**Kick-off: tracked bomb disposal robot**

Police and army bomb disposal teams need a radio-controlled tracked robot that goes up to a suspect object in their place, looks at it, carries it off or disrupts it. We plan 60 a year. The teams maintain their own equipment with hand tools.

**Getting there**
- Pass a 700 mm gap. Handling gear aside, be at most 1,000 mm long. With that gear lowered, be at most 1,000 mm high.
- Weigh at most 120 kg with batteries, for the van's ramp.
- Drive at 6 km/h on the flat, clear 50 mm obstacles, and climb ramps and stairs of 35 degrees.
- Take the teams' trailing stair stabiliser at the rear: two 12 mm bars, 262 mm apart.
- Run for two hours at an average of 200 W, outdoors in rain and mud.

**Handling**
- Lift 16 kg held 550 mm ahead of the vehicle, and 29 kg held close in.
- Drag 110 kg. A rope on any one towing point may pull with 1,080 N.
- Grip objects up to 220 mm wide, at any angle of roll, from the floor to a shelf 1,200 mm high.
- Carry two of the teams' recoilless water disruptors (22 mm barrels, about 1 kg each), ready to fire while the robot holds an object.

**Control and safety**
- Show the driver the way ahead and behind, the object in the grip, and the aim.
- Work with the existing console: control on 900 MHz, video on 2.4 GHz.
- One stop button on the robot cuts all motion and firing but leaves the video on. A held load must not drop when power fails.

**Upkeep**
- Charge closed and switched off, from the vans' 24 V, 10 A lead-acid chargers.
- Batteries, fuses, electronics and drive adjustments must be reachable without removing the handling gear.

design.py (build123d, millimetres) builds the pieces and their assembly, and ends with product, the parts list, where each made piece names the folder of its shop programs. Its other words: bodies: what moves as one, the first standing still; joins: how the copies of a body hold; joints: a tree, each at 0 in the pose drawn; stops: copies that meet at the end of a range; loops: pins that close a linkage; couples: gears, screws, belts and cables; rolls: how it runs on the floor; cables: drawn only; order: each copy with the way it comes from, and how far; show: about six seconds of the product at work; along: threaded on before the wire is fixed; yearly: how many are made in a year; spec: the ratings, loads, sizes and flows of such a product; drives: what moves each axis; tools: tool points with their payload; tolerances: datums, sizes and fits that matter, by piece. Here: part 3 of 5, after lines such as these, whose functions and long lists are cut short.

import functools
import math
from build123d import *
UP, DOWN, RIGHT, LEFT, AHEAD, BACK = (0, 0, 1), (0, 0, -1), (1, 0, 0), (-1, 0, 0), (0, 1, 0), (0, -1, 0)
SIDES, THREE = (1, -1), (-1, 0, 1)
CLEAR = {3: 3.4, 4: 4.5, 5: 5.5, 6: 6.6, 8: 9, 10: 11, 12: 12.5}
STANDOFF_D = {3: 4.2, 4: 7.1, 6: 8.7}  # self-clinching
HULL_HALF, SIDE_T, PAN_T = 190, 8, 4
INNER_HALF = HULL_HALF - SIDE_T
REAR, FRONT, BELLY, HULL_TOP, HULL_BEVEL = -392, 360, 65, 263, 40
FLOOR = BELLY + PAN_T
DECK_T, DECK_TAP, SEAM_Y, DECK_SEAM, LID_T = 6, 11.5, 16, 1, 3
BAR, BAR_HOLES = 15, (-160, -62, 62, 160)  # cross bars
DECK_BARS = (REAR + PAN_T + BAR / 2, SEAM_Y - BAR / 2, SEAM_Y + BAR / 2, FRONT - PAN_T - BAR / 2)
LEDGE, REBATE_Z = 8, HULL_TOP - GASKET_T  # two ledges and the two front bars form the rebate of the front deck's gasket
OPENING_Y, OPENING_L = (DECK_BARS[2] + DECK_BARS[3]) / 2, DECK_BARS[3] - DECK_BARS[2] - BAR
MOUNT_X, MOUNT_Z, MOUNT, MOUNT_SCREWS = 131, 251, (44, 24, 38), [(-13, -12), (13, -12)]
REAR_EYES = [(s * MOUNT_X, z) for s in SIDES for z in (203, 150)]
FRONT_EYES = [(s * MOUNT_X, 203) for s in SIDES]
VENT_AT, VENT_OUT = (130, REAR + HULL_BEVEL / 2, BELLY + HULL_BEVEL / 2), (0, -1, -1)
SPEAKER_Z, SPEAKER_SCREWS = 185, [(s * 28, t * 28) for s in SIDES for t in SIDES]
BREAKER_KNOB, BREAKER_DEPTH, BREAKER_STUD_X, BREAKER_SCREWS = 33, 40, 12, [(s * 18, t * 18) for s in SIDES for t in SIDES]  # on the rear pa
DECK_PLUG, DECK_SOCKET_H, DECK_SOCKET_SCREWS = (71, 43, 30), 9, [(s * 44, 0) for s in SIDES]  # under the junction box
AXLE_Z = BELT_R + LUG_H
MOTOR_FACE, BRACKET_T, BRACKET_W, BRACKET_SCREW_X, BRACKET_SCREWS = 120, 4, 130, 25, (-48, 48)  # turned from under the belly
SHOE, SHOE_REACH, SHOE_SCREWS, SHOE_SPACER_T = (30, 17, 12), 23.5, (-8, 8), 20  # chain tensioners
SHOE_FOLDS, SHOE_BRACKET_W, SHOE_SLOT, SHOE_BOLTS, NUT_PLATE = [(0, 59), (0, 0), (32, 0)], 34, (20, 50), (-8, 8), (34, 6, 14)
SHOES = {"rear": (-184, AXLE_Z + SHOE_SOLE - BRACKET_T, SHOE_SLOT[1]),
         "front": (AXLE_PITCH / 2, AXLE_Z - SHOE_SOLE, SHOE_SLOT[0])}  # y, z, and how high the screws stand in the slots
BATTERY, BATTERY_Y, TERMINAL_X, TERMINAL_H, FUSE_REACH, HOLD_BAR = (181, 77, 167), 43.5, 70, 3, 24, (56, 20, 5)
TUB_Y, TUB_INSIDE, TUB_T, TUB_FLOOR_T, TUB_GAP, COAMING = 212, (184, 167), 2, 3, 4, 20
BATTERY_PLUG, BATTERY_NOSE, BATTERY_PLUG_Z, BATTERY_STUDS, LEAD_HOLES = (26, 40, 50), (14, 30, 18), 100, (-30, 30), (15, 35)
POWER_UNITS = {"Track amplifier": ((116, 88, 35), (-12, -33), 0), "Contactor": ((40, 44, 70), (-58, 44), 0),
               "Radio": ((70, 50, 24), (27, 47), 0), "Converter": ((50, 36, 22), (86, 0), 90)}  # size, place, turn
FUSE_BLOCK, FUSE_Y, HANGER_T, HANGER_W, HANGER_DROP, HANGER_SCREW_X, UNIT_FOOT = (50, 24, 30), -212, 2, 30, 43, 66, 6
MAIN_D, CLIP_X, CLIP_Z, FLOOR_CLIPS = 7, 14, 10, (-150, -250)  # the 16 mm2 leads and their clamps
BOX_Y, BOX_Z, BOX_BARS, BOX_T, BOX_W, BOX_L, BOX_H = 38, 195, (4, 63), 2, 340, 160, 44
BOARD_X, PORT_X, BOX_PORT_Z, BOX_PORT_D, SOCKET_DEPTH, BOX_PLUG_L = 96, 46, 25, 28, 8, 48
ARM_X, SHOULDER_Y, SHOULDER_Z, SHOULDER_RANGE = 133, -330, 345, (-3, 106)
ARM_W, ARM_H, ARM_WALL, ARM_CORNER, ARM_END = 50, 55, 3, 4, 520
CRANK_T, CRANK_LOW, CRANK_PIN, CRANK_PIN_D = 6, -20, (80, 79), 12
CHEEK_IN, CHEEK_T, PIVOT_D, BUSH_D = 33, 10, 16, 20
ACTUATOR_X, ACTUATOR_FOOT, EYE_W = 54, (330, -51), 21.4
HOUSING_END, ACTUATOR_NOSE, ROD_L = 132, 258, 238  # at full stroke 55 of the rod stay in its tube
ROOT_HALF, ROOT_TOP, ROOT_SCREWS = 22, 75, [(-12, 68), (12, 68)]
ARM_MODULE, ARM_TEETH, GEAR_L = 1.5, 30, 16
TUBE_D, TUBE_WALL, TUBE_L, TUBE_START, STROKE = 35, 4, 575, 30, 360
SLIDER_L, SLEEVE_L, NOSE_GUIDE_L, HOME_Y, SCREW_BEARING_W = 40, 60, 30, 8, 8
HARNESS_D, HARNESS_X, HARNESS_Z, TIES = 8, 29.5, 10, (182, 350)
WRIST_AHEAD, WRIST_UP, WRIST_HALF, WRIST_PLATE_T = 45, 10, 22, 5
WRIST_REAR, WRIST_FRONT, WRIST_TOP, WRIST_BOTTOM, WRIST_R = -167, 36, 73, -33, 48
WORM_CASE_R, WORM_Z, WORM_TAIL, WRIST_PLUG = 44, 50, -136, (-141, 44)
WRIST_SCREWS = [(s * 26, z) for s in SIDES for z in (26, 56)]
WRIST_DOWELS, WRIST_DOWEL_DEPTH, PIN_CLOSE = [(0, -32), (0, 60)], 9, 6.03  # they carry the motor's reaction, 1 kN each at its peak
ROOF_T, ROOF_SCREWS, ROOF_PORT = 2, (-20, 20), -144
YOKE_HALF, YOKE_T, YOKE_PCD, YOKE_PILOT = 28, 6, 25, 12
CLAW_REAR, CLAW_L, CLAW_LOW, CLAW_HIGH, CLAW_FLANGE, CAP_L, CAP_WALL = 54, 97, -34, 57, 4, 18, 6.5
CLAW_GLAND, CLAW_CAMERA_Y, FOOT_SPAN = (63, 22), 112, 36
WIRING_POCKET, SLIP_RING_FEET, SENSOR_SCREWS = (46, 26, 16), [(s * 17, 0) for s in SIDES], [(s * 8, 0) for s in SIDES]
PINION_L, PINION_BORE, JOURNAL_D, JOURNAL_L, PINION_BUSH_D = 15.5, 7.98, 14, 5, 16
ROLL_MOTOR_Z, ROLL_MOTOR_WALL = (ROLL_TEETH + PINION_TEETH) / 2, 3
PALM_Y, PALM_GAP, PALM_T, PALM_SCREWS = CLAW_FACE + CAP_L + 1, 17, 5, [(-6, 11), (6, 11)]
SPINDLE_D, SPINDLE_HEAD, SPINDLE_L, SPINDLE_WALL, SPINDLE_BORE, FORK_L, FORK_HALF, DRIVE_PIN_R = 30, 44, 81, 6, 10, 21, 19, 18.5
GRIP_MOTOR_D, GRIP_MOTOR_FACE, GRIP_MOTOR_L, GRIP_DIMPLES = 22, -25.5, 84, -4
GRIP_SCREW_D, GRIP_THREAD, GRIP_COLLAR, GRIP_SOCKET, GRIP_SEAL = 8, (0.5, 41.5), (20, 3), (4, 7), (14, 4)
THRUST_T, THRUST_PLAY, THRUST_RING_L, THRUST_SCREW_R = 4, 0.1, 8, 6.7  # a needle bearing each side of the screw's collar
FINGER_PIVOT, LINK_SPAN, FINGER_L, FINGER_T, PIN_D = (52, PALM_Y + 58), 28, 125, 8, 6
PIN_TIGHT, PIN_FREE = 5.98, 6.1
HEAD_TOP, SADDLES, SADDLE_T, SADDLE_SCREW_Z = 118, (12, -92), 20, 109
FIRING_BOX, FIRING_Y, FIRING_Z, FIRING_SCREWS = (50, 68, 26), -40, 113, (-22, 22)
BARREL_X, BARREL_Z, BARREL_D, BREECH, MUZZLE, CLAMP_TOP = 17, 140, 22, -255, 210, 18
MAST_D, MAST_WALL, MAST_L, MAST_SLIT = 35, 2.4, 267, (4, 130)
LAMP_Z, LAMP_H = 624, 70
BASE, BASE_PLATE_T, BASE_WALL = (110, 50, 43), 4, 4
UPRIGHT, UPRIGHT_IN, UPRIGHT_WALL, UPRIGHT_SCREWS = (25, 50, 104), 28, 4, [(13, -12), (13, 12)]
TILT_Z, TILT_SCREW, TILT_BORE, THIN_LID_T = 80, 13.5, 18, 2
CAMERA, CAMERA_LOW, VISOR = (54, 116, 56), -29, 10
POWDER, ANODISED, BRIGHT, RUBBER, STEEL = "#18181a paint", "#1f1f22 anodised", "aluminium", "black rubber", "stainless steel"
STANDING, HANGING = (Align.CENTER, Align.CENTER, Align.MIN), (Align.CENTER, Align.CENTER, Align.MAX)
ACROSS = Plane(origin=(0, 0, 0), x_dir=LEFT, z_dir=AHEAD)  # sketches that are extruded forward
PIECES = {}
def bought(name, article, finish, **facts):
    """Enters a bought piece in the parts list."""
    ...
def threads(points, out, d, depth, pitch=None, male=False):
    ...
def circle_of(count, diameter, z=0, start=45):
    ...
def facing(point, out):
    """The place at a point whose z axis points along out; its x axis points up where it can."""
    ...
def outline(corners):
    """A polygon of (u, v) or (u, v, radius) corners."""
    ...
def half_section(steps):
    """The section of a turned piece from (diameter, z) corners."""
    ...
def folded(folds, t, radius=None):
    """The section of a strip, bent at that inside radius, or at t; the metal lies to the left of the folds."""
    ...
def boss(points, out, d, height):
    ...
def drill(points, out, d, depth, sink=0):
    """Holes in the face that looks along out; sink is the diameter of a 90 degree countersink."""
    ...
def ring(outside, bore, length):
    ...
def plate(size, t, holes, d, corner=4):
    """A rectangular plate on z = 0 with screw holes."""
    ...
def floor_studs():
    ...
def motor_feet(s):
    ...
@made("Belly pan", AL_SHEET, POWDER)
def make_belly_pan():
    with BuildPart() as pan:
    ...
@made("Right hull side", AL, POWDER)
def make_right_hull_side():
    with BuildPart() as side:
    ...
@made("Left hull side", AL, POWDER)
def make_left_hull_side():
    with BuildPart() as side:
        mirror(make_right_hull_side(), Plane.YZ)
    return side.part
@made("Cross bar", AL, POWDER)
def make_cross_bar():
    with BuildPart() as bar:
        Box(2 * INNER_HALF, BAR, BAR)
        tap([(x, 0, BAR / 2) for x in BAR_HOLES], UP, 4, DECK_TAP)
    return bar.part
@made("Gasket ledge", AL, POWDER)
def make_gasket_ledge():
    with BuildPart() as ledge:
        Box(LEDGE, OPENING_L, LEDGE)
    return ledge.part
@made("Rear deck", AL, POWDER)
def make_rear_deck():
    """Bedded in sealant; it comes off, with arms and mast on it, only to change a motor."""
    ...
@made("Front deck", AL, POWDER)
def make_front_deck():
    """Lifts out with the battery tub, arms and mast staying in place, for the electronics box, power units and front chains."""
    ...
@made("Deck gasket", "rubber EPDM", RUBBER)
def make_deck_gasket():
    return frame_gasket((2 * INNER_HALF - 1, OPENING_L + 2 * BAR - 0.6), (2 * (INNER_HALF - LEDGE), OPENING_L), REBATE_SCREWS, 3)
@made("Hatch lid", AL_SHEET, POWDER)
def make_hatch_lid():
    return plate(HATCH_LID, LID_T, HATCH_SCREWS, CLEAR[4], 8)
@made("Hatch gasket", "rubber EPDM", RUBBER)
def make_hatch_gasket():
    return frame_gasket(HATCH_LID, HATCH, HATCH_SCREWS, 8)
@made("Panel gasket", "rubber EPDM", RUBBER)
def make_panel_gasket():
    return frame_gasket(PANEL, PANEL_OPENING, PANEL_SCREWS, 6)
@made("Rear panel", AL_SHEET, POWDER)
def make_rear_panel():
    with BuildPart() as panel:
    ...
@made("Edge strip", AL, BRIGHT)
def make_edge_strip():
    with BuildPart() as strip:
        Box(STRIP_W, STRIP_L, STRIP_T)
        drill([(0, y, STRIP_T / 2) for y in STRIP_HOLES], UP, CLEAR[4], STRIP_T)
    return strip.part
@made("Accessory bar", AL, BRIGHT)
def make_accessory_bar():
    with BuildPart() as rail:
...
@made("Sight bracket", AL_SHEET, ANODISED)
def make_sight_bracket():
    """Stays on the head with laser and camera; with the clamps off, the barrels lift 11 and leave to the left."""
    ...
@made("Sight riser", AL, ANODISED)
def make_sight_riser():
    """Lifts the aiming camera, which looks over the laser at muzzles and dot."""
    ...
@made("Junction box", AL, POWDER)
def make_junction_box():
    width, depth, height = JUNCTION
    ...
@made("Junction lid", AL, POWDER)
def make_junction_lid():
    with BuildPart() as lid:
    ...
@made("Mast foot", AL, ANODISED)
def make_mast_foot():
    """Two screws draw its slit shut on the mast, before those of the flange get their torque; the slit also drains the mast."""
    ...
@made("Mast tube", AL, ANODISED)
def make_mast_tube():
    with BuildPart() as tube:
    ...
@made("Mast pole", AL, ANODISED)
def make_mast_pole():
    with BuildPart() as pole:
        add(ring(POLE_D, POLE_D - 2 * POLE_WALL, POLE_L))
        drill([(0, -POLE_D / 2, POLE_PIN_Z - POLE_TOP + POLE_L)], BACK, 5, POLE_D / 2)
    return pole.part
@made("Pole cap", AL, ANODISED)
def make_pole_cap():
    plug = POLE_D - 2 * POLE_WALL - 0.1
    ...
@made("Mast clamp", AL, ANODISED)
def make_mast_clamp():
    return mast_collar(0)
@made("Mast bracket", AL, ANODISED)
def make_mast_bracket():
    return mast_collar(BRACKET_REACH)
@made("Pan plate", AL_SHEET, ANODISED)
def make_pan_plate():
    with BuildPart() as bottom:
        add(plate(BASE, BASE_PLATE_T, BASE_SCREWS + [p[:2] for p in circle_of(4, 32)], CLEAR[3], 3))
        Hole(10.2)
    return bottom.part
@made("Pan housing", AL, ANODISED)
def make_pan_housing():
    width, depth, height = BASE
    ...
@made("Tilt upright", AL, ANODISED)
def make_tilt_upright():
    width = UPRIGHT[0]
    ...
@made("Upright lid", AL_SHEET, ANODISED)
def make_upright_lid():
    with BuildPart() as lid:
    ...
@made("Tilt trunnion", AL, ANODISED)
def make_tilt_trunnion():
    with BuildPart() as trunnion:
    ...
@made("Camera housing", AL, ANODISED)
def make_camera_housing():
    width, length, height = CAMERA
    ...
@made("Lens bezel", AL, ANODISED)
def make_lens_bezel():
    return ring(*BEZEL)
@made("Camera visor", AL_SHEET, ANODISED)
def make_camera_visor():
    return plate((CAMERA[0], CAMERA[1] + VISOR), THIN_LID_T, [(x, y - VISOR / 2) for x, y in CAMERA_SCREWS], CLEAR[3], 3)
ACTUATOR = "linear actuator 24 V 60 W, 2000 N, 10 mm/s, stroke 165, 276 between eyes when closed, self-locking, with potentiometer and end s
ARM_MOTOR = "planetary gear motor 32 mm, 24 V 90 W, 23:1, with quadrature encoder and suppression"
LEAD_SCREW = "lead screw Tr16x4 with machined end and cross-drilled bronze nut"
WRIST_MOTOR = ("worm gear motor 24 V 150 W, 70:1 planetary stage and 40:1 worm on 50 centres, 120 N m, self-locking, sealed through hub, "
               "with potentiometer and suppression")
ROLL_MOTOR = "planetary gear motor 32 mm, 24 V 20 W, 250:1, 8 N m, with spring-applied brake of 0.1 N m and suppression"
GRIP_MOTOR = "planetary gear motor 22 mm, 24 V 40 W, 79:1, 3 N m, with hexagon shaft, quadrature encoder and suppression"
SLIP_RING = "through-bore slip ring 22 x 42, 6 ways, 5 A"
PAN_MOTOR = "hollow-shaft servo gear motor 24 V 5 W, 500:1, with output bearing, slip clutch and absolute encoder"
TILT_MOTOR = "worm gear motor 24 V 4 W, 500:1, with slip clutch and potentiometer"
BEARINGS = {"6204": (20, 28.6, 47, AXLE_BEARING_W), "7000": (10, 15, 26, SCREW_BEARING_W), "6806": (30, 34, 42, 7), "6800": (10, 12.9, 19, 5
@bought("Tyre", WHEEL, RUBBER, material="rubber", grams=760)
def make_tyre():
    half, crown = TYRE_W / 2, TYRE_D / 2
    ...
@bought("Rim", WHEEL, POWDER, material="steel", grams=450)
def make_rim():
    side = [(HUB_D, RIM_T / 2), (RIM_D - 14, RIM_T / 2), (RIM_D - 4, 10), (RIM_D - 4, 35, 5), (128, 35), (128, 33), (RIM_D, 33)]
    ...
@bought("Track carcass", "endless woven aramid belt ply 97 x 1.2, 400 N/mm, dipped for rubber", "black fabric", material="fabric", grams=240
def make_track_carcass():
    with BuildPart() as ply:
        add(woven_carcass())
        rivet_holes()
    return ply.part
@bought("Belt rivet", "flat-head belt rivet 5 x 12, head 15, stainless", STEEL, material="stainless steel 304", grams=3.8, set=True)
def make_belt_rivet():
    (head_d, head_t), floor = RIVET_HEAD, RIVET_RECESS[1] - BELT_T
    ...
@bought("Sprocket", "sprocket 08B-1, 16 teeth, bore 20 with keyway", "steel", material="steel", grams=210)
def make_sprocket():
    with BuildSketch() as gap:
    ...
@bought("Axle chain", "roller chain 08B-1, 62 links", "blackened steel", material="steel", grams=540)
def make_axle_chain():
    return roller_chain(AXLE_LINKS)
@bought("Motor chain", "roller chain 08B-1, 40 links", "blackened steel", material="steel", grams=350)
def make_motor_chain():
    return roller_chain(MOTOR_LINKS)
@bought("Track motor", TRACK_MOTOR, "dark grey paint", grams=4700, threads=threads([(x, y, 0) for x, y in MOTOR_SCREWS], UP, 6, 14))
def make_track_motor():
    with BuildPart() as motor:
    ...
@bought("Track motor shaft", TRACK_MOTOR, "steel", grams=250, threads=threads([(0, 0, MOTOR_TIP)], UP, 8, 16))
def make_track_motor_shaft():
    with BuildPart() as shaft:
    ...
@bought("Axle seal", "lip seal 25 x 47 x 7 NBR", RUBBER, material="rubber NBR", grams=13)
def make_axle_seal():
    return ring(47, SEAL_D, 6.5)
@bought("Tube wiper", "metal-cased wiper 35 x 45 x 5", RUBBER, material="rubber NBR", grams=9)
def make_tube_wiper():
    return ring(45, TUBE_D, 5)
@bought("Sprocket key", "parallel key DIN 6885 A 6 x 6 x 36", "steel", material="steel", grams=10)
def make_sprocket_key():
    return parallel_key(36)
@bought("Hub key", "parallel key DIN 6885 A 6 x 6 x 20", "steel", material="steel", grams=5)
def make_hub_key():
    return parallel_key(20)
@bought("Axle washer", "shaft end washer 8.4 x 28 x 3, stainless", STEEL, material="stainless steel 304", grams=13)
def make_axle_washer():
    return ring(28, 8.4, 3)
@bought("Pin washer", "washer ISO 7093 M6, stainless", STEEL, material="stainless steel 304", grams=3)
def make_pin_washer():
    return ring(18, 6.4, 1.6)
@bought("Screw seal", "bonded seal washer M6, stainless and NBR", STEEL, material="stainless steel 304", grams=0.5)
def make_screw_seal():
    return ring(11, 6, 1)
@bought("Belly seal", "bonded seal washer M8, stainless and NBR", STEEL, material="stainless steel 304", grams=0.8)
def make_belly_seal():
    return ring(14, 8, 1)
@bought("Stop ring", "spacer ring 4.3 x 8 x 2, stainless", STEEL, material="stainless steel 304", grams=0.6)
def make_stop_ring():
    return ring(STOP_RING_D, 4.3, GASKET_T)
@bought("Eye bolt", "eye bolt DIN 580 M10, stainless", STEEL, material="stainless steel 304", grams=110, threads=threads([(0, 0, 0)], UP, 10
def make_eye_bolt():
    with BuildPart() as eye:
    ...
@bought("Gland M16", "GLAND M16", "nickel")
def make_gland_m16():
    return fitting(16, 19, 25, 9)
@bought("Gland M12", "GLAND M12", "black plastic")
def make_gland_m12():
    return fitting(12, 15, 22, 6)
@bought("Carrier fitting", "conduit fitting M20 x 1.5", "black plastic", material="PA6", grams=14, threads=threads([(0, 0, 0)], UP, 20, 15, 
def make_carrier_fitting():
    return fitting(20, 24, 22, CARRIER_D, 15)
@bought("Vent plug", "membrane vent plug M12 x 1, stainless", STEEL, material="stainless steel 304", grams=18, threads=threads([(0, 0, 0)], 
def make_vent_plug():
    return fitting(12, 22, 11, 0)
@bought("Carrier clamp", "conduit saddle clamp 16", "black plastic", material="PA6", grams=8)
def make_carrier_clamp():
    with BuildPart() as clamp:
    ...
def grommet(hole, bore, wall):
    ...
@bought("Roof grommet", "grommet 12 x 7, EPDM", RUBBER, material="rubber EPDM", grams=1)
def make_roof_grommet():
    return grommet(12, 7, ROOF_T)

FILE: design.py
@bought("Yoke grommet", "grommet 8 x 5, EPDM", RUBBER, material="rubber EPDM", grams=1)
def make_yoke_grommet():
    return grommet(8, 5, BASE_WALL)


@bought("Head grommet", "grommet 8 x 5 for a 6 mm wall, EPDM", RUBBER, material="rubber EPDM", grams=1)
def make_head_grommet():
    return grommet(8, 5, YOKE_T)


@bought("Cable tie", "cable tie 4.8 x 300, UV-proof", "black plastic", material="PA6", grams=2, flexible=True)
def make_cable_tie():
    with BuildSketch() as held:
        outline([(-ARM_W / 2, -ARM_H / 2, ARM_CORNER), (ARM_W / 2 - 0.6, -ARM_H / 2, ARM_CORNER), (HARNESS_X + HARNESS_D / 2 + 0.6, HARNESS_Z, 4),
                 (ARM_W / 2 - 1.2, ARM_H / 2, ARM_CORNER), (-ARM_W / 2, ARM_H / 2, ARM_CORNER)])
    with BuildPart() as tie:
        with BuildSketch(ACROSS):
            offset(held.sketch, 1.2)
            add(held.sketch, mode=Mode.SUBTRACT)
        extrude(amount=2.4, both=True)
    return tie.part


TERMINAL_HOLES = [(s * TERMINAL_X, 0, BATTERY[2] + TERMINAL_H) for s in SIDES], UP, 6, 13


@bought("Battery", "sealed lead-acid traction battery 12 V 20 Ah at the two-hour rate, with M6 terminals and carrying strap", "dark grey plastic", grams=6100,
        threads=threads(*TERMINAL_HOLES))
def make_battery():
    with BuildPart() as battery:
        Box(*BATTERY, align=STANDING)
        fillet(battery.edges().filter_by(Axis.Z), 4)
        boss(TERMINAL_HOLES[0], DOWN, 14, TERMINAL_H)
        drill(*TERMINAL_HOLES)
        with BuildSketch(Plane.XZ):
            folded([(-55, BATTERY[2] - 2), (-45, BATTERY[2] + 24), (45, BATTERY[2] + 24), (55, BATTERY[2] - 2)], 2, 10)
        extrude(amount=10, both=True)
    return battery.part


@bought("Terminal fuse", "battery terminal fuse 58 V 150 A, ignition protected, with holder and cap", "red plastic", grams=70)
def make_terminal_fuse():
    with BuildPart() as fuse:
        with BuildSketch():
            SlotCenterPoint((0, FUSE_REACH / 2), (0, 0), 16)
        extrude(amount=2)
        with BuildSketch(), Locations((0, FUSE_REACH)):
            RectangleRounded(22, 22, 3)
        extrude(amount=34)
        Hole(CLEAR[6] / 2)
    return fuse.part


@bought("Stud fuse", "stud-mounted fuse 32 V 15 A in an insulating cap with M8 nut", "red plastic", grams=22, threads=threads([(0, 0, 7)], DOWN, 8, 9))
def make_stud_fuse():
    with BuildPart() as fuse:
        boss([(0, 0, 0)], UP, 22, 30)
        fillet(fuse.edges().sort_by(Axis.Z)[-1], 3)
        drill([(0, 0, 0)], DOWN, 16, 7)
        drill([(0, 0, 7)], DOWN, 8, 9)
        Box(22, 9, 7, align=(Align.MAX, Align.CENTER, Align.MIN), mode=Mode.SUBTRACT)  # for the main lead's lug
    return fuse.part


@bought("Battery plug", "sealed blind-mate power plug, two poles of 150 A, touch-proof, with flange gasket and potted leads", "black plastic", grams=110)
def make_battery_plug():
    width, _, height = BATTERY_PLUG
    with BuildPart() as body:
        Box(*BATTERY_PLUG, align=STANDING)
        Box(*BATTERY_NOSE, align=HANGING)
        chamfer(body.faces().sort_by(Axis.Z)[0].edges(), 3)
        with BuildSketch(Plane.YZ.offset(width / 2)), Locations((0, height / 2)):
            RectangleRounded(78, height, 8)
        extrude(amount=-3)
        drill([(width / 2, y, height / 2) for y in BATTERY_STUDS], RIGHT, CLEAR[6], 3)
        boss([(width / 2, 0, z) for z in LEAD_HOLES], RIGHT, MAIN_D + 4, TUB_T)
    return body.part


@bought("Battery socket", "floating blind-mate power socket, two poles of 150 A", "black plastic", grams=80)
def make_battery_socket():
    width, length, height = *BATTERY_PLUG[:2], BATTERY_PLUG_Z - FLOOR - 2
    with BuildPart() as body:
        add(plate((width - 4, 78), 3, [(0, y) for y in BATTERY_STUDS], CLEAR[6], 6))
        Box(width - 4, length, height, align=STANDING)
        with Locations((0, 0, height)):
            Box(BATTERY_NOSE[0] + 0.1, BATTERY_NOSE[1] + 0.1, BATTERY_NOSE[2], align=HANGING, mode=Mode.SUBTRACT)
    return body.part


@bought("Lead clamp", "twin cable clamp 2 x 7, rubber-lined", "black plastic", material="PA6", grams=8)
def make_lead_clamp():
    with BuildPart() as clamp:
        Box(2 * CLIP_X, 16, 3, align=STANDING)
        with Locations(*[(s * CLIP_X, 0) for s in SIDES]):
            Box(MAIN_D + 3, 16, CLIP_Z + 6, align=STANDING)
        fillet(clamp.edges().filter_by(Axis.Y).group_by(Axis.Z)[-1], 4)
        drill([(s * CLIP_X, 8, CLIP_Z) for s in SIDES], AHEAD, MAIN_D, 16)
        Hole(CLEAR[6] / 2)
    return clamp.part


@bought("Box socket", "circular bayonet socket with jam nut, 40 ways of 10 A and 4 of 23 A, each of the three keyed differently", "nickel", grams=40,
        threads=threads([(0, 0, 0)], UP, BOX_PORT_D, SOCKET_DEPTH, 1, True))
def make_box_socket():
    with BuildPart() as socket:
        boss([(0, 0, -SOCKET_DEPTH)], UP, BOX_PORT_D, SOCKET_DEPTH + 16)
        boss([(0, 0, 0)], UP, BOX_PORT_D + 7, 3)
    return socket.part


@bought("Socket nut", "jam nut M28 x 1 of a circular socket", "nickel", material="aluminium 6061-T6", grams=3, threads=threads([(0, 0, 0)], DOWN, BOX_PORT_D, 4, 1))
def make_socket_nut():
    with BuildPart() as nut:
        hexagon(32, 0, 4)
        Hole(BOX_PORT_D / 2)
    return nut.part


@bought("Box plug", "circular bayonet plug with cable clamp, 40 ways of 10 A and 4 of 23 A", "nickel", grams=60)
def make_box_plug():
    with BuildPart() as hood:
        with BuildSketch(Plane.XZ):
            half_section([(0, 16), (BOX_PORT_D, 16), (BOX_PORT_D, 4), (BOX_PORT_D + 7, 4), (BOX_PORT_D + 7, 22), (30, 22), (30, BOX_PLUG_L, 2), (0, BOX_PLUG_L)])
        revolve(axis=Axis.Z)
    return hood.part


def power_unit(size, fins=0):
    width, depth, height = size
    with BuildPart() as unit:
        Box(width, depth, height, align=STANDING)
        fillet(unit.edges().filter_by(Axis.Z), 3)
        Box(width + 4 * UNIT_FOOT, 20, 3, align=STANDING)
        drill([(s * (width / 2 + UNIT_FOOT), 0, 3) for s in SIDES], UP, CLEAR[4], 3)
        if fins:
            with Locations((0, 0, height)), GridLocations(0, 8, 1, fins):
                Box(width, 4, 16, mode=Mode.SUBTRACT)
    return unit.part


@bought("Track amplifier", "dual motor driver 24 V, 2 x 60 A, with encoder inputs", ANODISED, grams=420)
def make_track_amplifier():
    return power_unit(POWER_UNITS["Track amplifier"][0], 6)


@bought("Contactor", "contactor 24 V 125 A", "dark grey plastic", grams=260)
def make_contactor():
    return power_unit(POWER_UNITS["Contactor"][0])


@bought("Radio", "radio module 12 V 8 W with video switch and audio amplifier, outside antennas", BRIGHT, grams=150)
def make_radio():
    return power_unit(POWER_UNITS["Radio"][0])


@bought("Converter", "fused DC-DC converter 24 V to 12 V 5 A", BRIGHT, grams=80)
def make_converter():
    return power_unit(POWER_UNITS["Converter"][0], 2)


@bought("Fuse block", "blade fuse block 32 V with two feeds and a negative bus, fuses 20, 20, 7.5 and 5 A", "black plastic", grams=60)
def make_fuse_block():
    return power_unit(FUSE_BLOCK)


@bought("Loudspeaker", "waterproof loudspeaker 8 ohm 5 W with microphone", "black plastic", grams=140, threads=threads([(x, y, 0) for x, y in SPEAKER_SCREWS], DOWN, 4, 8))
def make_loudspeaker():
    with BuildPart() as speaker:
        add(plate((68, 68), 8, SPEAKER_SCREWS, 4, 6))
        with Locations((0, 0, 8)):
            Cone(30, 17, 20, align=STANDING)
    return speaker.part


BREAKER_HOLES = [(x, y, 0) for x, y in BREAKER_SCREWS], UP, 4, 9
BREAKER_STUDS = [(s * BREAKER_STUD_X, 0, -BREAKER_DEPTH) for s in SIDES]
PANEL_THREAD = threads([(0, 0, 0)], UP, 16, 13, 1.5, True)


@bought("Main breaker", "rotary main switch and circuit breaker 24 V 125 A, IP67, with two M8 studs", "black plastic", grams=190,
        threads=threads(*BREAKER_HOLES) + threads(BREAKER_STUDS, UP, 8, 14, male=True))
def make_main_breaker():
    with BuildPart() as breaker:
        with BuildSketch():
            RectangleRounded(48, 48, 5)
        extrude(amount=-BREAKER_DEPTH)
        boss(BREAKER_STUDS, DOWN, 8, 14)
        boss([(0, 0, 0)], UP, BREAKER_KNOB, 9)
        with BuildSketch():
            SlotOverall(BREAKER_KNOB - 1, 9)
        extrude(amount=24)
        drill(*BREAKER_HOLES)
    return breaker.part


@bought("Charging socket", "charging socket 24 V 10 A, two poles, keyed and fused, with cap, IP67", "black plastic", grams=30, threads=PANEL_THREAD)
def make_charging_socket():
    with BuildPart() as socket:
        with BuildSketch(Plane.XZ):
            half_section([(0, -24), (14, -24), (14, -13), (16, -13), (16, 0), (24, 0), (24, 3), (19, 3), (19, 4), (22, 4), (22, 15, 2), (0, 15)])
        revolve(axis=Axis.Z)
    return socket.part


@bought("Arming switch", "key switch 24 V 2 A, key free only when off, IP67", "black plastic", grams=30, threads=PANEL_THREAD)
def make_arming_switch():
    with BuildPart() as switch:
        with BuildSketch(Plane.XZ):
            half_section([(0, -24), (14, -24), (14, -13), (16, -13), (16, 0), (22, 0), (20, 5), (0, 5)])
        revolve(axis=Axis.Z)
        Box(8, 2, 5, align=STANDING, mode=Mode.SUBTRACT)
    return switch.part


DECK_CONNECTOR = "sealed rectangular connector, keyed and latched, 96 ways of 10 A and 2 coaxial"


@bought("Deck socket", DECK_CONNECTOR, "black plastic", grams=80)
def make_deck_socket():
    with BuildPart() as socket:
        add(plate((100, 52), 3, DECK_SOCKET_SCREWS, CLEAR[4], 8))
        with BuildSketch(Plane.XY.offset(-DECK_T)):
            RectangleRounded(*DECK_PLUG[:2], 6)
        extrude(amount=DECK_T + DECK_SOCKET_H)
    return socket.part


@bought("Deck plug", DECK_CONNECTOR, "black plastic", grams=110)
def make_deck_plug():
    with BuildPart() as hood:
        with BuildSketch():
            RectangleRounded(*DECK_PLUG[:2], 6)
        extrude(amount=-DECK_PLUG[2])
    return hood.part


@bought("Deck buffer", "rubber buffer 34 x 10 with a steel washer inside", RUBBER, material="rubber EPDM", grams=14)
def make_deck_buffer():
    with BuildPart() as buffer:
        with BuildSketch(Plane.XZ):
            half_section([(CLEAR[6], 0), (34, 0), (34, 10, 3), (14, 10), (14, 5), (CLEAR[6], 5)])
        revolve(axis=Axis.Z)
    return buffer.part


@bought("Stop button", "latching emergency stop button 24 V 3 A, IP65", "#7a161c plastic", grams=35, threads=threads([(0, 0, 0)], UP, 16, 8, 1.5, True))
def make_stop_button():
    with BuildPart() as button:
        with BuildSketch(Plane.XZ):
            half_section([(0, -20), (14, -20), (14, -8), (16, -8), (16, 0), (24, 0), (24, 22), (16, 22), (16, 29), (30, 29), (30, 38, 6), (0, 38)])
        revolve(axis=Axis.Z)
    return button.part


@bought("Actuator housing", ACTUATOR, "#606264 plastic", grams=650)
def make_actuator_housing():
    with BuildPart() as housing:
        with BuildSketch(Plane.YZ):
            outline([(30, -8, 3), (92, -18, 20), (HOUSING_END, -20, 6), (HOUSING_END, 20, 6), (120, 26, 5), (120, 58, 14), (44, 58, 14), (30, 16, 6)])
        extrude(amount=19, both=True)
        fillet(housing.faces().filter_by(Axis.X).edges(), 4)
        with BuildSketch(Plane.YZ):
            SlotCenterPoint((20, 0), (0, 0), 25)
        extrude(amount=EYE_W / 2, both=True)
        drill([(EYE_W / 2, 0, 0)], RIGHT, CRANK_PIN_D + 0.05, EYE_W)
        drill([(0, HOUSING_END, 0)], AHEAD, 22.2, HOUSING_END - actuator_length(SHOULDER_RANGE[0]) + ROD_L)
    return housing.part


@bought("Actuator tube", ACTUATOR, BRIGHT, grams=90)
def make_actuator_tube():
    with BuildPart() as tube:
        boss([(0, HOUSING_END, 0)], AHEAD, 28, ACTUATOR_NOSE - HOUSING_END)
        boss([(0, ACTUATOR_NOSE, 0)], BACK, 30, 16)
        drill([(0, HOUSING_END, 0)], BACK, 18.1, ACTUATOR_NOSE - HOUSING_END)
        drill([(0, HOUSING_END, 0)], BACK, 22.2, actuator_length(SHOULDER_RANGE[1]) - ROD_L + 6 - HOUSING_END)
    return tube.part


@bought("Actuator rod", ACTUATOR, STEEL, grams=190)
def make_actuator_rod():
    with BuildPart() as rod:
        boss([(0, -ROD_L, 0)], AHEAD, 18, ROD_L)
        boss([(0, -ROD_L, 0)], AHEAD, 22, 6)
        boss([(-EYE_W / 2, 0, 0)], RIGHT, 25, EYE_W)
        drill([(EYE_W / 2, 0, 0)], RIGHT, CRANK_PIN_D + 0.05, EYE_W)
    return rod.part


def actuator_line(shoulder):
    """From an actuator's foot to the crank pin, as (y, z), at that shoulder angle."""
    return Vector(CRANK_PIN).rotate(Axis.Z, shoulder) - Vector(ACTUATOR_FOOT)


def actuator_length(shoulder):
    return actuator_line(shoulder).length


def gearmotor(d, length, shaft, screws):
    """A round gearmotor below z = 0."""
    with BuildPart() as motor:
        boss([(0, 0, 0)], DOWN, d, 0.45 * length)
        boss([(0, 0, 0)], DOWN, d - 1, length)
        drill([(0, 0, 0)], UP, shaft + 0.1, 12)
        drill(screws, UP, 3, 8)
    return motor.part


def flatted_shaft(d, length, flat):
    with BuildPart() as shaft:
        boss([(0, 0, -12)], UP, d, length + 12)
        with Locations((d - 0.5, 0, length)):
            Box(d, d, flat, align=HANGING, mode=Mode.SUBTRACT)
    return shaft.part


@bought("Telescope motor", ARM_MOTOR, POWDER, grams=520, threads=threads(circle_of(4, 26), UP, 3, 8))
def make_telescope_motor():
    return gearmotor(32, 130, 8, circle_of(4, 26))


@bought("Telescope motor shaft", ARM_MOTOR, "steel", grams=15)
def make_telescope_motor_shaft():
    return flatted_shaft(8, 5 + GEAR_L, GEAR_L)

@bought("Lead screw", LEAD_SCREW, "steel", material="steel", grams=520, threads=threads([(0, 0, -ROOT_HALF - GEAR_L + 2)], UP, 8, 7.5, male=True))
def make_lead_screw():
    with BuildPart() as screw:
        with BuildSketch(Plane.XZ):
            half_section([(0, -ROOT_HALF - GEAR_L - 5.5), (8, -ROOT_HALF - GEAR_L - 5.5), (8, 0.5 - ROOT_HALF), (10, 1.5 - ROOT_HALF),
                          (10, ROOT_HALF), (14, ROOT_HALF), (14, ROOT_HALF + 2),
                          (24, ROOT_HALF + 2), (24, TUBE_START), (16, TUBE_START), (16, 438), (12, 440), (0, 440)])
        revolve(axis=Axis.Z)
        with Locations((7.5, 0, -ROOT_HALF - 4.5)):
            Box(8, 8, 7, mode=Mode.SUBTRACT)
    return screw.part


@bought("Lead nut", LEAD_SCREW, "bronze", material="bronze", grams=125)
def make_lead_nut():
    with BuildPart() as nut:
        add(ring(TUBE_D - 2 * TUBE_WALL - 0.2, 16.1, SLIDER_L))
        drill([(TUBE_D / 2, 0, SLIDER_L / 2)], RIGHT, PIN_D, TUBE_D)
    return nut.part


@bought("Home switch", "self-adhesive Hall switch 5 V, IP67", "black plastic", grams=4)
def make_home_switch():
    with BuildPart() as switch:
        Box(10, 24, 5, align=HANGING)
    return switch.part


@bought("Home magnet", "MAGNET 6x3", "nickel")
def make_home_magnet():
    with BuildPart() as magnet:
        Cylinder(3, 3, align=STANDING)
    return magnet.part


def wrist_motor_holes(s):
    return [(s * WRIST_HALF, y, z) for y, z in WRIST_SCREWS], (s, 0, 0), 4, 10


def wrist_hub_holes(s):
    return [(s * YOKE_HALF, u, v) for u, v, _ in circle_of(4, YOKE_PCD)], (s, 0, 0), 5, 13


ROOF_HOLES = [(0, y, WRIST_TOP - ROOF_T) for y in ROOF_SCREWS], UP, 4, 8


@bought("Wrist motor", WRIST_MOTOR, POWDER, grams=1750, threads=[t for s in SIDES for t in threads(*wrist_motor_holes(s))] + threads(*ROOF_HOLES))
def make_wrist_motor():
    r, top = WORM_CASE_R, WRIST_TOP - ROOF_T
    with BuildPart() as motor:
        with BuildSketch(Plane.YZ):
            outline([(-r, -r, r - 1), (r, -r, r - 1), (r, 0), (WRIST_FRONT - 4, top, 4), (-r, top, 4)])
        extrude(amount=WRIST_HALF, both=True)
        boss([(0, -r + 4, WORM_Z)], BACK, 41, 26)
        boss([(0, -r, WORM_Z)], BACK, 40, -r - WORM_TAIL)
        drill([(WRIST_HALF, 0, 0)], RIGHT, 34.1, 2 * WRIST_HALF)
        drill(*ROOF_HOLES)
        for s in SIDES:
            drill(*wrist_motor_holes(s))
            drill([(s * WRIST_HALF, y, z) for y, z in WRIST_DOWELS], (s, 0, 0), PIN_TIGHT, WRIST_DOWEL_DEPTH)
    return motor.part


@bought("Wrist motor hub", WRIST_MOTOR, STEEL, grams=350, threads=[t for s in SIDES for t in threads(*wrist_hub_holes(s))])
def make_wrist_motor_hub():
    with BuildPart() as hub:
        for s in SIDES:
            boss([(0, 0, 0)], (s, 0, 0), 34, YOKE_HALF)
            boss([(0, 0, 0)], (s, 0, 0), YOKE_PILOT, YOKE_HALF + 4)
            drill(*wrist_hub_holes(s))
            drill([(s * YOKE_HALF, t * YOKE_PCD / 2, 0) for t in SIDES], (s, 0, 0), PIN_TIGHT, 10)
    return hub.part


@bought("Roll motor", ROLL_MOTOR, "steel", grams=385, threads=threads(circle_of(4, 26), UP, 3, 8))
def make_roll_motor():
    return gearmotor(32, 92, 8, circle_of(4, 26))


@bought("Roll motor shaft", ROLL_MOTOR, "steel", grams=12)
def make_roll_motor_shaft():
    with BuildPart() as shaft:
        boss([(0, 0, -12)], UP, 8, 12 + ROLL_MOTOR_WALL + PINION_L)
        with Locations((3.7, 0, ROLL_MOTOR_WALL + PINION_L / 2)):
            Box(3, 3, 14)
    return shaft.part


@bought("Pinion bush", "sintered bronze bush 14 x 16 x 5", "bronze", material="bronze", grams=2)
def make_pinion_bush():
    return ring(PINION_BUSH_D, JOURNAL_D + 0.03, JOURNAL_L)


@bought("Grip motor", GRIP_MOTOR, "steel", grams=190)
def make_grip_motor():
    with BuildPart() as motor:
        boss([(0, 0, 0)], DOWN, GRIP_MOTOR_D, GRIP_MOTOR_L)
        drill([(0, 0, 0)], UP, 6.1, 12)
        for s in SIDES:
            drill([(0, s * GRIP_MOTOR_D / 2, GRIP_DIMPLES)], (0, s, 0), 4.1, 0.5)
    return motor.part


@bought("Grip motor shaft", GRIP_MOTOR, "steel", grams=4)
def make_grip_motor_shaft():
    with BuildPart() as shaft:
        boss([(0, 0, 0)], DOWN, 6, 12)
        hexagon(GRIP_SOCKET[0] - 0.06, 0, GRIP_SOCKET[1])
    return shaft.part


@bought("Grip seal", "lip seal 8 x 14 x 4 NBR", RUBBER, material="rubber NBR", grams=1)
def make_grip_seal():
    return ring(GRIP_SEAL[0] + 0.3, GRIP_SCREW_D, GRIP_SEAL[1])  # ISO 6194 press allowance


@bought("Grip thrust bearing", "needle thrust bearing AXK 0821 with two AS washers, 8 x 21 x 4", "steel", material="steel", grams=7)
def make_grip_thrust_bearing():
    """One takes the thrust of closing from the screw's collar, the other that of opening; each bears 7.8 kN running."""
    return ring(21, 8.1, THRUST_T)


SLIP_RING_HOLES = [(x, y, 0) for x, y in SLIP_RING_FEET], DOWN, 3, 7
SENSOR_HOLES = [(x, y, 0) for x, y in SENSOR_SCREWS], DOWN, 3, 3.5


@bought("Slip ring stator", SLIP_RING, "black plastic", grams=40, threads=threads(*SLIP_RING_HOLES))
def make_slip_ring_stator():
    with BuildPart() as stator:
        add(Pos(0, 0, 6) * ring(41.5, 27.1, 27))
        boss(SLIP_RING_HOLES[0], UP, 6.5, 6)
        drill(*SLIP_RING_HOLES)
    return stator.part


@bought("Slip ring rotor", SLIP_RING, "black plastic", grams=15)
def make_slip_ring_rotor():
    tail = PALM_Y - SPINDLE_L - CLAW_REAR
    with BuildPart() as rotor:
        with BuildSketch(Plane.XZ):
            half_section([(22.3, 6), (27, 6), (27, tail - 1.5), (34, tail - 1.5), (34, tail + 3), (SPINDLE_D + 0.05, tail + 3), (SPINDLE_D + 0.05, tail), (22.3, tail)])
        revolve(axis=Axis.Z)
    return rotor.part


@bought("Roll sensor", "absolute magnetic angle encoder 5 V, 360 degrees, analogue output", "black plastic", grams=3, threads=threads(*SENSOR_HOLES))
def make_roll_sensor():
    return plate((23, 12), SENSOR_HOLES[3], SENSOR_SCREWS, 3, 2)


@bought("Roll magnet", "diametric sensor magnet 6 x 2", "nickel", material="steel", grams=0.4)
def make_roll_magnet():
    with BuildPart() as magnet:
        Cylinder(3, 2, align=STANDING)
    return magnet.part


@bought("Spindle circlip", "circlip DIN 471 30 x 1.5", "blackened steel", material="spring steel", grams=3, flexible=True)
def make_spindle_circlip():
    with BuildPart() as clip:
        add(ring(34, 28.6, 1.5))
        Box(20, 3, 1.5, align=(Align.MIN, Align.CENTER, Align.MIN), mode=Mode.SUBTRACT)
    return clip.part


@bought("Spindle O-ring", "ORING 42x1.5", RUBBER)
def make_spindle_o_ring():
    with BuildPart() as seal:
        Torus(21.75, 0.75)
    return seal.part


@bought("Disruptor", "recoilless water disruptor, 22 mm barrel with mounting collar", "blackened steel", material="steel", grams=950)
def make_disruptor():
    """Rear vents balance the shot; the collar passes what is left of the recoil to the front saddle."""
    collar = SADDLES[0] + SADDLE_T / 2
    with BuildPart() as barrel:
        with BuildSketch(Plane.XZ):
            half_section([(0, BREECH), (18, BREECH), (18, -240), (32, -240), (32, -125), (BARREL_D, -115),
                          (BARREL_D, collar), (28, collar), (28, collar + 6), (BARREL_D, collar + 9),
                          (BARREL_D, MUZZLE), (16, MUZZLE), (16, MUZZLE - 40), (0, MUZZLE - 40)])
        revolve(axis=Axis.Z)
        drill(circle_of(4, 25, -240), DOWN, 5, 10)
    return barrel.part


@bought("Firing box", "two-channel disruptor firing box 24 V, separate arm and fire commands over RS-485, IP67", POWDER, grams=120,
        threads=threads([(0, y, -4) for y in FIRING_SCREWS], LEFT, 4, 8))
def make_firing_box():
    with BuildPart() as box:
        Box(*FIRING_BOX, align=(Align.MIN, Align.CENTER, Align.CENTER))
        fillet(box.edges().filter_by(Axis.Z), 4)
        drill([(0, y, -4) for y in FIRING_SCREWS], LEFT, 4, 8)
    return box.part


def footed():
    add(plate((FOOT_SPAN + 9, 14), 3, [(s * FOOT_SPAN / 2, 0) for s in SIDES], CLEAR[3], 3))


@bought("Mini camera", "colour camera 12 V 1 W with LED light, IP67", POWDER, grams=55)
def make_mini_camera():
    with BuildPart() as camera:
        with BuildSketch(ACROSS.offset(-10)), Locations((0, 14)):
            RectangleRounded(26, 26, 4)
        extrude(amount=36)
        boss([(0, 26, 14)], AHEAD, 20, 8)
        drill([(0, 34, 14)], AHEAD, 15, 2)
        footed()
    return camera.part


@bought("Aiming laser", "aiming laser 24 V 1 mW with windage and elevation screws, IP67", POWDER, grams=35)
def make_aiming_laser():
    with BuildPart() as laser:
        boss([(0, -18, 9)], AHEAD, 15, 42)
        drill([(0, 24, 9)], AHEAD, 6, 2)
        for way in (UP, LEFT):  # zeroing screws
            boss([(0, 15, 9)], way, 7, 10.5)
            drill([Vector(0, 15, 9) + Vector(way) * 10.5], way, 2.3, 2)
        footed()
    return laser.part


def hollow_stud():
    boss([(0, 0, 0)], DOWN, 12, 18)
    drill([(0, 0, -18)], DOWN, 6, 4)


STUD_THREAD = threads([(0, 0, 0)], UP, 12, 18, 1, True)


@bought("Drive camera", "wide-angle colour camera 12 V 3 W with LED ring, IP67", POWDER, grams=130, threads=STUD_THREAD)
def make_drive_camera():
    with BuildPart() as camera:
        with BuildSketch(ACROSS), Locations((0, 22)):
            RectangleRounded(46, 44, 5)
        extrude(amount=22, both=True)
        drill([(0, 22, 22)], AHEAD, 36, 4)
        boss([(0, 18, 22)], AHEAD, 14, 3)
        boss([(u, 18, 22 + v) for u, v, _ in circle_of(8, 26)], AHEAD, 5, 2)
        hollow_stud()
    return camera.part


def stub_antenna(d, height):
    with BuildPart() as antenna:
        boss([(0, 0, 0)], UP, d, height)
        fillet(antenna.edges().sort_by(Axis.Z)[-1], 4)
        hollow_stud()
    return antenna.part


@bought("Control antenna", "stub antenna 900 MHz, 50 ohm", "black plastic", grams=70, threads=STUD_THREAD)
def make_control_antenna():
    return stub_antenna(30, 56)


@bought("Video antenna", "stub antenna 2.4 GHz, 50 ohm", "white plastic", grams=70, threads=STUD_THREAD)
def make_video_antenna():
    return stub_antenna(32, 64)


@bought("Warning lamp", "self-adhesive red LED pole lamp 24 V 1 W", "#a82030 plastic", material="PC", grams=20)
def make_warning_lamp():
    with BuildPart() as lamp:
        with BuildSketch(Plane.XZ):
            half_section([(MAST_D, 0), (MAST_D + 5, 0, 2), (MAST_D + 5, LAMP_H, 2), (MAST_D, LAMP_H)])
        revolve(axis=Axis.Z, revolution_arc=160)
    return lamp.part


@bought("Clamp lever", "adjustable clamp lever M5 x 20", POWDER, grams=30, threads=threads([(0, 0, 0)], UP, 5, 20, male=True))
def make_clamp_lever():
    with BuildPart() as lever:
        with BuildSketch(Plane.XZ):
            half_section([(0, -20), (5, -20), (5, 0), (10, 0), (10, 5), (13, 7), (13, 21, 2), (0, 21)])
        revolve(axis=Axis.Z)
        with BuildSketch(Plane.XY.offset(14)):
            SlotCenterPoint((0, -18), (0, 0), 8)
        extrude(amount=5)
    return lever.part


@bought("Upright plug", "domed blanking plug 16, EPDM", RUBBER, material="rubber EPDM", grams=2)
def make_upright_plug():
    with BuildPart() as dome:
        with BuildSketch(Plane.XZ):
            half_section([(0, -THIN_LID_T - 0.8), (17, -THIN_LID_T - 0.8), (18, -THIN_LID_T), (16, -THIN_LID_T), (16, 0), (24, 0), (24, 6, 4), (0, 6)])
        revolve(axis=Axis.Z)
    return dome.part


@bought("Pan motor", PAN_MOTOR, POWDER, grams=130, threads=threads(circle_of(4, 32), DOWN, 3, 8))
def make_pan_motor():
    with BuildPart() as motor:
        boss([(0, 0, 0)], UP, 40, 24)
        boss([(0, 0, 0)], DOWN, 20, 3)
        Hole(8.05)
        drill(circle_of(4, 32), DOWN, 3, 8)
    return motor.part


@bought("Pan motor shaft", PAN_MOTOR, STEEL, grams=35)
def make_pan_motor_shaft():
    with BuildPart() as shaft:
        Cylinder(8, 46)
        Hole(5.5)
        with Locations((12.3, 0, -6)):
            Box(10, 10, 20, align=HANGING, mode=Mode.SUBTRACT)
    return shaft.part


TILT_MOTOR_HOLES = [(0, s * TILT_SCREW, 0) for s in SIDES], LEFT, 3, 8
TILT_HUB_HOLES = [(-UPRIGHT_WALL - 1, s * 5, 0) for s in SIDES], LEFT, 3, 8


@bought("Tilt motor", TILT_MOTOR, "steel", grams=130, threads=threads(*TILT_MOTOR_HOLES))
def make_tilt_motor():
    with BuildPart() as motor:
        with BuildSketch(Plane.YZ), Locations((0, -4)):
            RectangleRounded(34, 40, 5)
        extrude(amount=20)
        boss([(10, 6, -24)], DOWN, 19, 28)
        drill([(0, 0, 0)], LEFT, 17.1, 10)
        drill(*TILT_MOTOR_HOLES)
    return motor.part


@bought("Tilt motor hub", TILT_MOTOR, STEEL, grams=20, threads=threads(*TILT_HUB_HOLES))
def make_tilt_motor_hub():
    with BuildPart() as hub:
        boss([(10, 0, 0)], LEFT, 17, 11 + UPRIGHT_WALL)
        drill(*TILT_HUB_HOLES)
    return hub.part


ZOOM_HOLES = [(0, s * 25, 0) for s in SIDES], DOWN, 3, 8


@bought("Zoom camera", "zoom block camera 12 V 4 W, 10x, serial control", "dark grey plastic", grams=190, threads=threads(*ZOOM_HOLES))
def make_zoom_camera():
    with BuildPart() as camera:
        Box(32, 66, 42, align=STANDING)
        boss([(0, 33, -CAMERA_LOW - 4)], AHEAD, 27, 17)
        drill(*ZOOM_HOLES)
    return camera.part


@bought("Camera window", "glass window 36 x 2", "clear", material="glass", grams=5)
def make_camera_window():
    with BuildPart() as window:
        Cylinder(18, 2, align=STANDING)
    return window.part


# Standard parts

STANDARDS = {"Cap screw": "ISO4762", "Button screw": "ISO7380", "Countersunk screw": "ISO10642", "Hex bolt": "ISO4017", "Set screw": "ISO4026",
             "Lock nut": "ISO7040", "Thin nut": "ISO4035", "Wing nut": "DIN315", "Washer": "ISO7089", "Dowel pin": "ISO2338",
             "Stud": "STUD", "Standoff": "STANDOFF", "Threaded rod": "ROD"}
CAP_HEAD, BUTTON_HEAD, FLATS = {3: 5.5, 4: 7, 5: 8.5, 6: 10, 8: 13}, {3: 5.7, 4: 7.6, 5: 9.5, 6: 10.5, 8: 14}, {4: 7, 6: 10, 8: 13, 10: 16, 12: 18, 16: 24}
CAP_KEY, BUTTON_KEY = {3: 2.5, 4: 3, 5: 4, 6: 5, 8: 6}, {3: 2, 4: 2.5, 5: 3, 6: 4, 8: 5}


def hexagon(flats, z, height, mode=Mode.ADD):
    with BuildSketch(Plane.XY.offset(z)) as shape:
        RegularPolygon(flats / 2, 6, major_radius=False)
    extrude(shape.sketch, height, mode=mode)

def make_standard(name):
    """A screw, nut, washer or pin from its name, such as "Cap screw M4x12"."""
    kind, size = name.rsplit(" ", 1)
    d, length = (*map(float, size.lstrip("M").split("x")), 0)[:2]
    lock = " thread lock" if kind.endswith(("screw", "bolt", "rod", "Thin nut")) else ""
    PIECES[name] = {"bought": f"{STANDARDS[kind]} {size}{lock}", "finish": STEEL, "material": "stainless steel 304"}
    with BuildPart() as part:
        if kind in ("Cap screw", "Button screw", "Countersunk screw", "Hex bolt", "Set screw", "Threaded rod"):
            boss([(0, 0, 0)], DOWN, d, length)
        if kind == "Cap screw":
            boss([(0, 0, 0)], UP, CAP_HEAD[d], d)
            hexagon(CAP_KEY[d], d, -0.55 * d, Mode.SUBTRACT)
        elif kind == "Button screw":
            with BuildSketch(Plane.XZ):
                half_section([(0, 0), (BUTTON_HEAD[d], 0), (BUTTON_HEAD[d], 0.1 * d), (1.2 * d, 0.55 * d, d / 4), (0, 0.55 * d)])
            revolve(axis=Axis.Z)
            hexagon(BUTTON_KEY[d], 0.55 * d, -0.35 * d, Mode.SUBTRACT)
        elif kind == "Countersunk screw":
            Cone(d / 2, 1.12 * d, 0.62 * d, align=HANGING)
            hexagon(BUTTON_KEY[d], 0, -0.44 * d, Mode.SUBTRACT)
        elif kind == "Hex bolt":
            hexagon(FLATS[d], 0, 0.66 * d)
        elif kind == "Set screw":
            hexagon(d / 2, 0, -1.6, Mode.SUBTRACT)
        elif kind == "Lock nut":
            hexagon(FLATS[d], 0, 0.86 * d)
            boss([(0, 0, 0)], UP, FLATS[d] - 1.4, 1.15 * d)
            Hole(d / 2)
        elif kind == "Thin nut":
            hexagon(FLATS[d], 0, d / 2)
            Hole(d / 2)
        elif kind == "Wing nut":
            boss([(0, 0, 0)], UP, 2 * d, 1.3 * d)
            with BuildSketch(Plane.XZ):
                for s in SIDES:
                    SlotCenterPoint((s * 1.55 * d, 1.4 * d), (s * d, 0.8 * d), d)
            extrude(amount=d / 5, both=True)
            Hole(d / 2)
        elif kind == "Washer":
            add(ring(2 * d, d + 0.4, d / 5))
        elif kind == "Standoff":
            add(ring(STANDOFF_D[d], d, length))
        elif kind in ("Dowel pin", "Stud"):
            boss([(0, 0, 0)], UP, d, length)
            chamfer(part.edges().filter_by(GeomType.CIRCLE).sort_by(Axis.Z)[kind == "Stud":], d / 10)
    return part.part


@bought("Shoulder pivot", "shoulder screw ISO 7379 16 x 20 M12, thread lock", "zinc steel", material="steel", grams=80,
        threads=threads([(0, 0, -20)], UP, 12, 18, male=True))
def make_shoulder_pivot():
    with BuildPart() as screw:
        boss([(0, 0, 0)], UP, 24, 11)
        boss([(0, 0, 0)], DOWN, PIVOT_D - 0.04, 20)
        boss([(0, 0, -20)], DOWN, 12, 18)
        hexagon(8, 11, -6, Mode.SUBTRACT)
    return screw.part


@bought("Shoulder bush", "flanged sintered bronze bush 16 x 20 x 12", "bronze", material="bronze", grams=15)
def make_shoulder_bush():
    with BuildPart() as bush:
        boss([(0, 0, 0)], UP, BUSH_D, CHEEK_T)
        boss([(0, 0, 0)], DOWN, 28, 1.7)
        Hole(PIVOT_D / 2 + 0.01)
    return bush.part


def make_bearing(number, which):
    bore, split, outside, width = BEARINGS[number]
    article = {"bought": f"BEARING {number}"}
    if number in ("6806", "7000"):
        article = {"bought": f"sealed {'angular contact ' * (number == '7000')}ball bearing {number}, {bore} x {outside} x {width}", "finish": "steel", "material": "steel",
                   "grams": round(0.0055 * width * (split ** 2 - bore ** 2 if which == "inner" else outside ** 2 - split ** 2))}
    PIECES[f"Bearing {number} {which} ring"] = article
    return ring(split, bore, width) if which == "inner" else ring(outside, split + 0.5, width)


# Assembly: each copy's place, its body and its step in the order

PLACES, BODIES = {}, {"hull": []}
JOINS, JOINTS, STOPS, LOOPS, COUPLES, DRIVES, CABLES, WHEELS, TOOLS = ([] for _ in range(9))


def numbers(vector):
    return [round(v, 4) for v in vector]


class Bench:
    """Puts copies on one body, in one frame, and writes the steps down."""

    def __init__(self, body, frame=Location(), steps=None):
        self.body, self.frame, self.steps = body, frame, [] if steps is None else steps

    def at(self, shift=Location(), body=None):
        return Bench(body or self.body, self.frame * shift, self.steps)

    def aside(self, shift=Location(), body=None):
        return Bench(body or self.body, self.frame * shift)

    def point(self, point=(0, 0, 0)):
        return numbers((self.frame * Pos(*point)).position)

    def way(self, way):
        return numbers((self.frame * Pos(*way)).position - self.frame.position)

    def via(self, point, way):
        return [self.body, self.point(point), self.way(Vector(way).normalized())]

    def step(self, names, way, travel, then):
        if way is None:
            self.steps[-1]["put"] += names
        elif isinstance(way, str):
            self.steps.append({"put": list(names), "in_place": way})
        elif then:
            self.steps.append({"put": list(names), "path": [self.way(Vector(way) * travel), self.way(then)]})
        else:
            self.steps.append({"put": list(names), "from": self.way(Vector(way).normalized()), "travel": travel})

    def put(self, piece, places=Location(), way=UP, travel=40, then=None, **joins):
        """One copy or a list of them; way None adds them to the step before; joins as in weld=[copies]."""
        names = []
        for place in places if isinstance(places, list) else [places]:
            PLACES.setdefault(piece, []).append(self.frame * place)
            names.append(f"{piece}-{len(PLACES[piece])}")
        BODIES.setdefault(self.body, []).extend(names)
        JOINS.extend([name, other, how] for how, others in joins.items() for name in names for other in others)
        self.step(names, way, travel, then)
        return names if isinstance(places, list) else names[0]

    def screw(self, piece, points, out, travel=40, **joins):
        return self.put(piece, [facing(p, out) for p in points], out, travel, **joins)

    def take(self, group, other, way, travel, then=None):
        self.steps.append({"group": group, "steps": other.steps})
        self.step([f"@{group}"], way, travel, then)

    def bearing(self, number, place, way, housing, inner_body):
        self.put(f"Bearing {number} outer ring", place, way, 60, press=[housing])
        return self.at(body=inner_body).put(f"Bearing {number} inner ring", place, None)

    def joint(self, name, on, axis, span=None, kind="hinge", at=(0, 0, 0)):
        JOINTS.append({"name": name, "type": kind, "on": on.body, "moves": self.body, "at": self.point(at), "axis": self.way(axis),
                       **({"range": numbers(span)} if span else {})})

    def loop(self, other, axis, at=(0, 0, 0)):
        LOOPS.append({"between": [self.body, other.body], "at": self.point(at), "axis": self.way(axis)})


def cable(d, *through, finish=RUBBER):
    CABLES.append({"d": d, "finish": finish, "through": list(through)})


def drive(joint, by, rated, peak, speed, **more):
    DRIVES.append({"joint": joint, "by": by, "rated": rated, "peak": peak, "speed": speed, **more})


def weld_hull(hull):
    pan = hull.put("Belly pan")
    hull.put("Stud M6x20", [Pos(*p, BELLY) for p in floor_studs()], DOWN, press=[pan])  # self-clinching
    hull.put("Motor pad", [Pos(*p, FLOOR) for s in SIDES for p in motor_feet(s)], weld=[pan])
    sides = [hull.put(f"{side} hull side", Pos(s * INNER_HALF, 0), (s, 0, 0), weld=[pan]) for s, side in zip(SIDES, ("Right", "Left"))]  # TIG seams
    hull.put("Cross bar", [Pos(0, BOX_Y + y, BOX_Z - BAR / 2) for y in BOX_BARS], UP, 100, weld=sides)
    bars = [hull.put("Cross bar", Pos(0, y, (HULL_TOP if y < SEAM_Y else REBATE_Z) - BAR / 2), weld=sides) for y in DECK_BARS]
    JOINS.extend([[bars[0], pan, "weld"], [bars[2], bars[1], "weld"], [bars[3], pan, "weld"]])  # tight seams, on their undersides
    for s, side in zip(SIDES, sides):
        hull.put("Gasket ledge", Pos(s * (INNER_HALF - LEDGE / 2), OPENING_Y, REBATE_Z - LEDGE / 2), weld=[side, *bars[2:]])
    hull.screw("Vent plug", [VENT_AT], VENT_OUT)
    for face, out, eyes in ((REAR, -1, REAR_EYES), (FRONT, 1, FRONT_EYES)):
        hull.screw("Eye bolt", [(x, face, z) for x, z in eyes], (0, out, 0))
        hull.screw("Lock nut M10", [(x, face - out * PAN_T, z) for x, z in eyes], (0, -out, 0))
    hull.put("Stabiliser mount", [Pos(s * MOUNT_X, REAR, MOUNT_Z) for s in SIDES], BACK)
    hull.screw("Cap screw M5x12", [(s * MOUNT_X + x, REAR + PAN_T, MOUNT_Z + z) for s in SIDES for x, z in MOUNT_SCREWS], AHEAD)
    hull.screw("Loudspeaker", [(0, FRONT - PAN_T, SPEAKER_Z)], BACK)
    hull.screw("Button screw M4x10", [(x, FRONT, SPEAKER_Z + z) for x, z in SPEAKER_SCREWS], AHEAD)


def side_frame(s, y):
    return facing((s * HULL_HALF, y, AXLE_Z), (s, 0, 0))


def end_screw(bench, z, out, then=None):
    bench.put("Axle washer", facing((0, 0, z), out), out, 10, then)
    bench.screw("Hex bolt M8x16", [(0, 0, z + 3 * out[2])], out, 17, then=then)


def fit_shoes(hull, s, side):
    """The rear shoe lifts its chain's upper run; the front one, on a spacer, presses its chain's lower run down."""
    for name, (y, z, rise) in SHOES.items():
        lifts = name == "rear"
        inset = 0 if lifts else SHOE_SPACER_T
        wall = hull.at(Pos(s * (INNER_HALF - inset), y, z) * Rot(0, 0, 90 * s))
        unit = wall.aside()
        unit.put("Shoe bracket")
        sole = unit.at(Pos(0, SHOE_REACH, BRACKET_T / 2) * Rot(0, 0 if lifts else 180, 0))
        sole.put("Tension shoe", Pos(0, 0, BRACKET_T / 2))
        sole.screw("Button screw M4x12", [(x, 0, -BRACKET_T / 2) for x in SHOE_SCREWS], DOWN)
        if not lifts:
            wall.put("Shoe spacer", Pos(0, -inset / 2, rise), AHEAD)
        wall.take(f"{side} {name} shoe", unit, UP, 120)
        if lifts:  # it is pushed up through the hatch, and its bolts are turned from outside, between the tyres
            wall.put("Shoe nut plate", Pos(0, BRACKET_T + NUT_PLATE[1] / 2, rise), AHEAD, 20)
            wall.screw("Screw seal", [(u, -SIDE_T, rise) for u in SHOE_BOLTS], BACK)
            wall.screw("Hex bolt M6x20", [(u, -SIDE_T - 1, rise) for u in SHOE_BOLTS], BACK)
        else:
            wall.screw("Cap screw M6x35", [(u, BRACKET_T, rise) for u in SHOE_BOLTS], AHEAD)
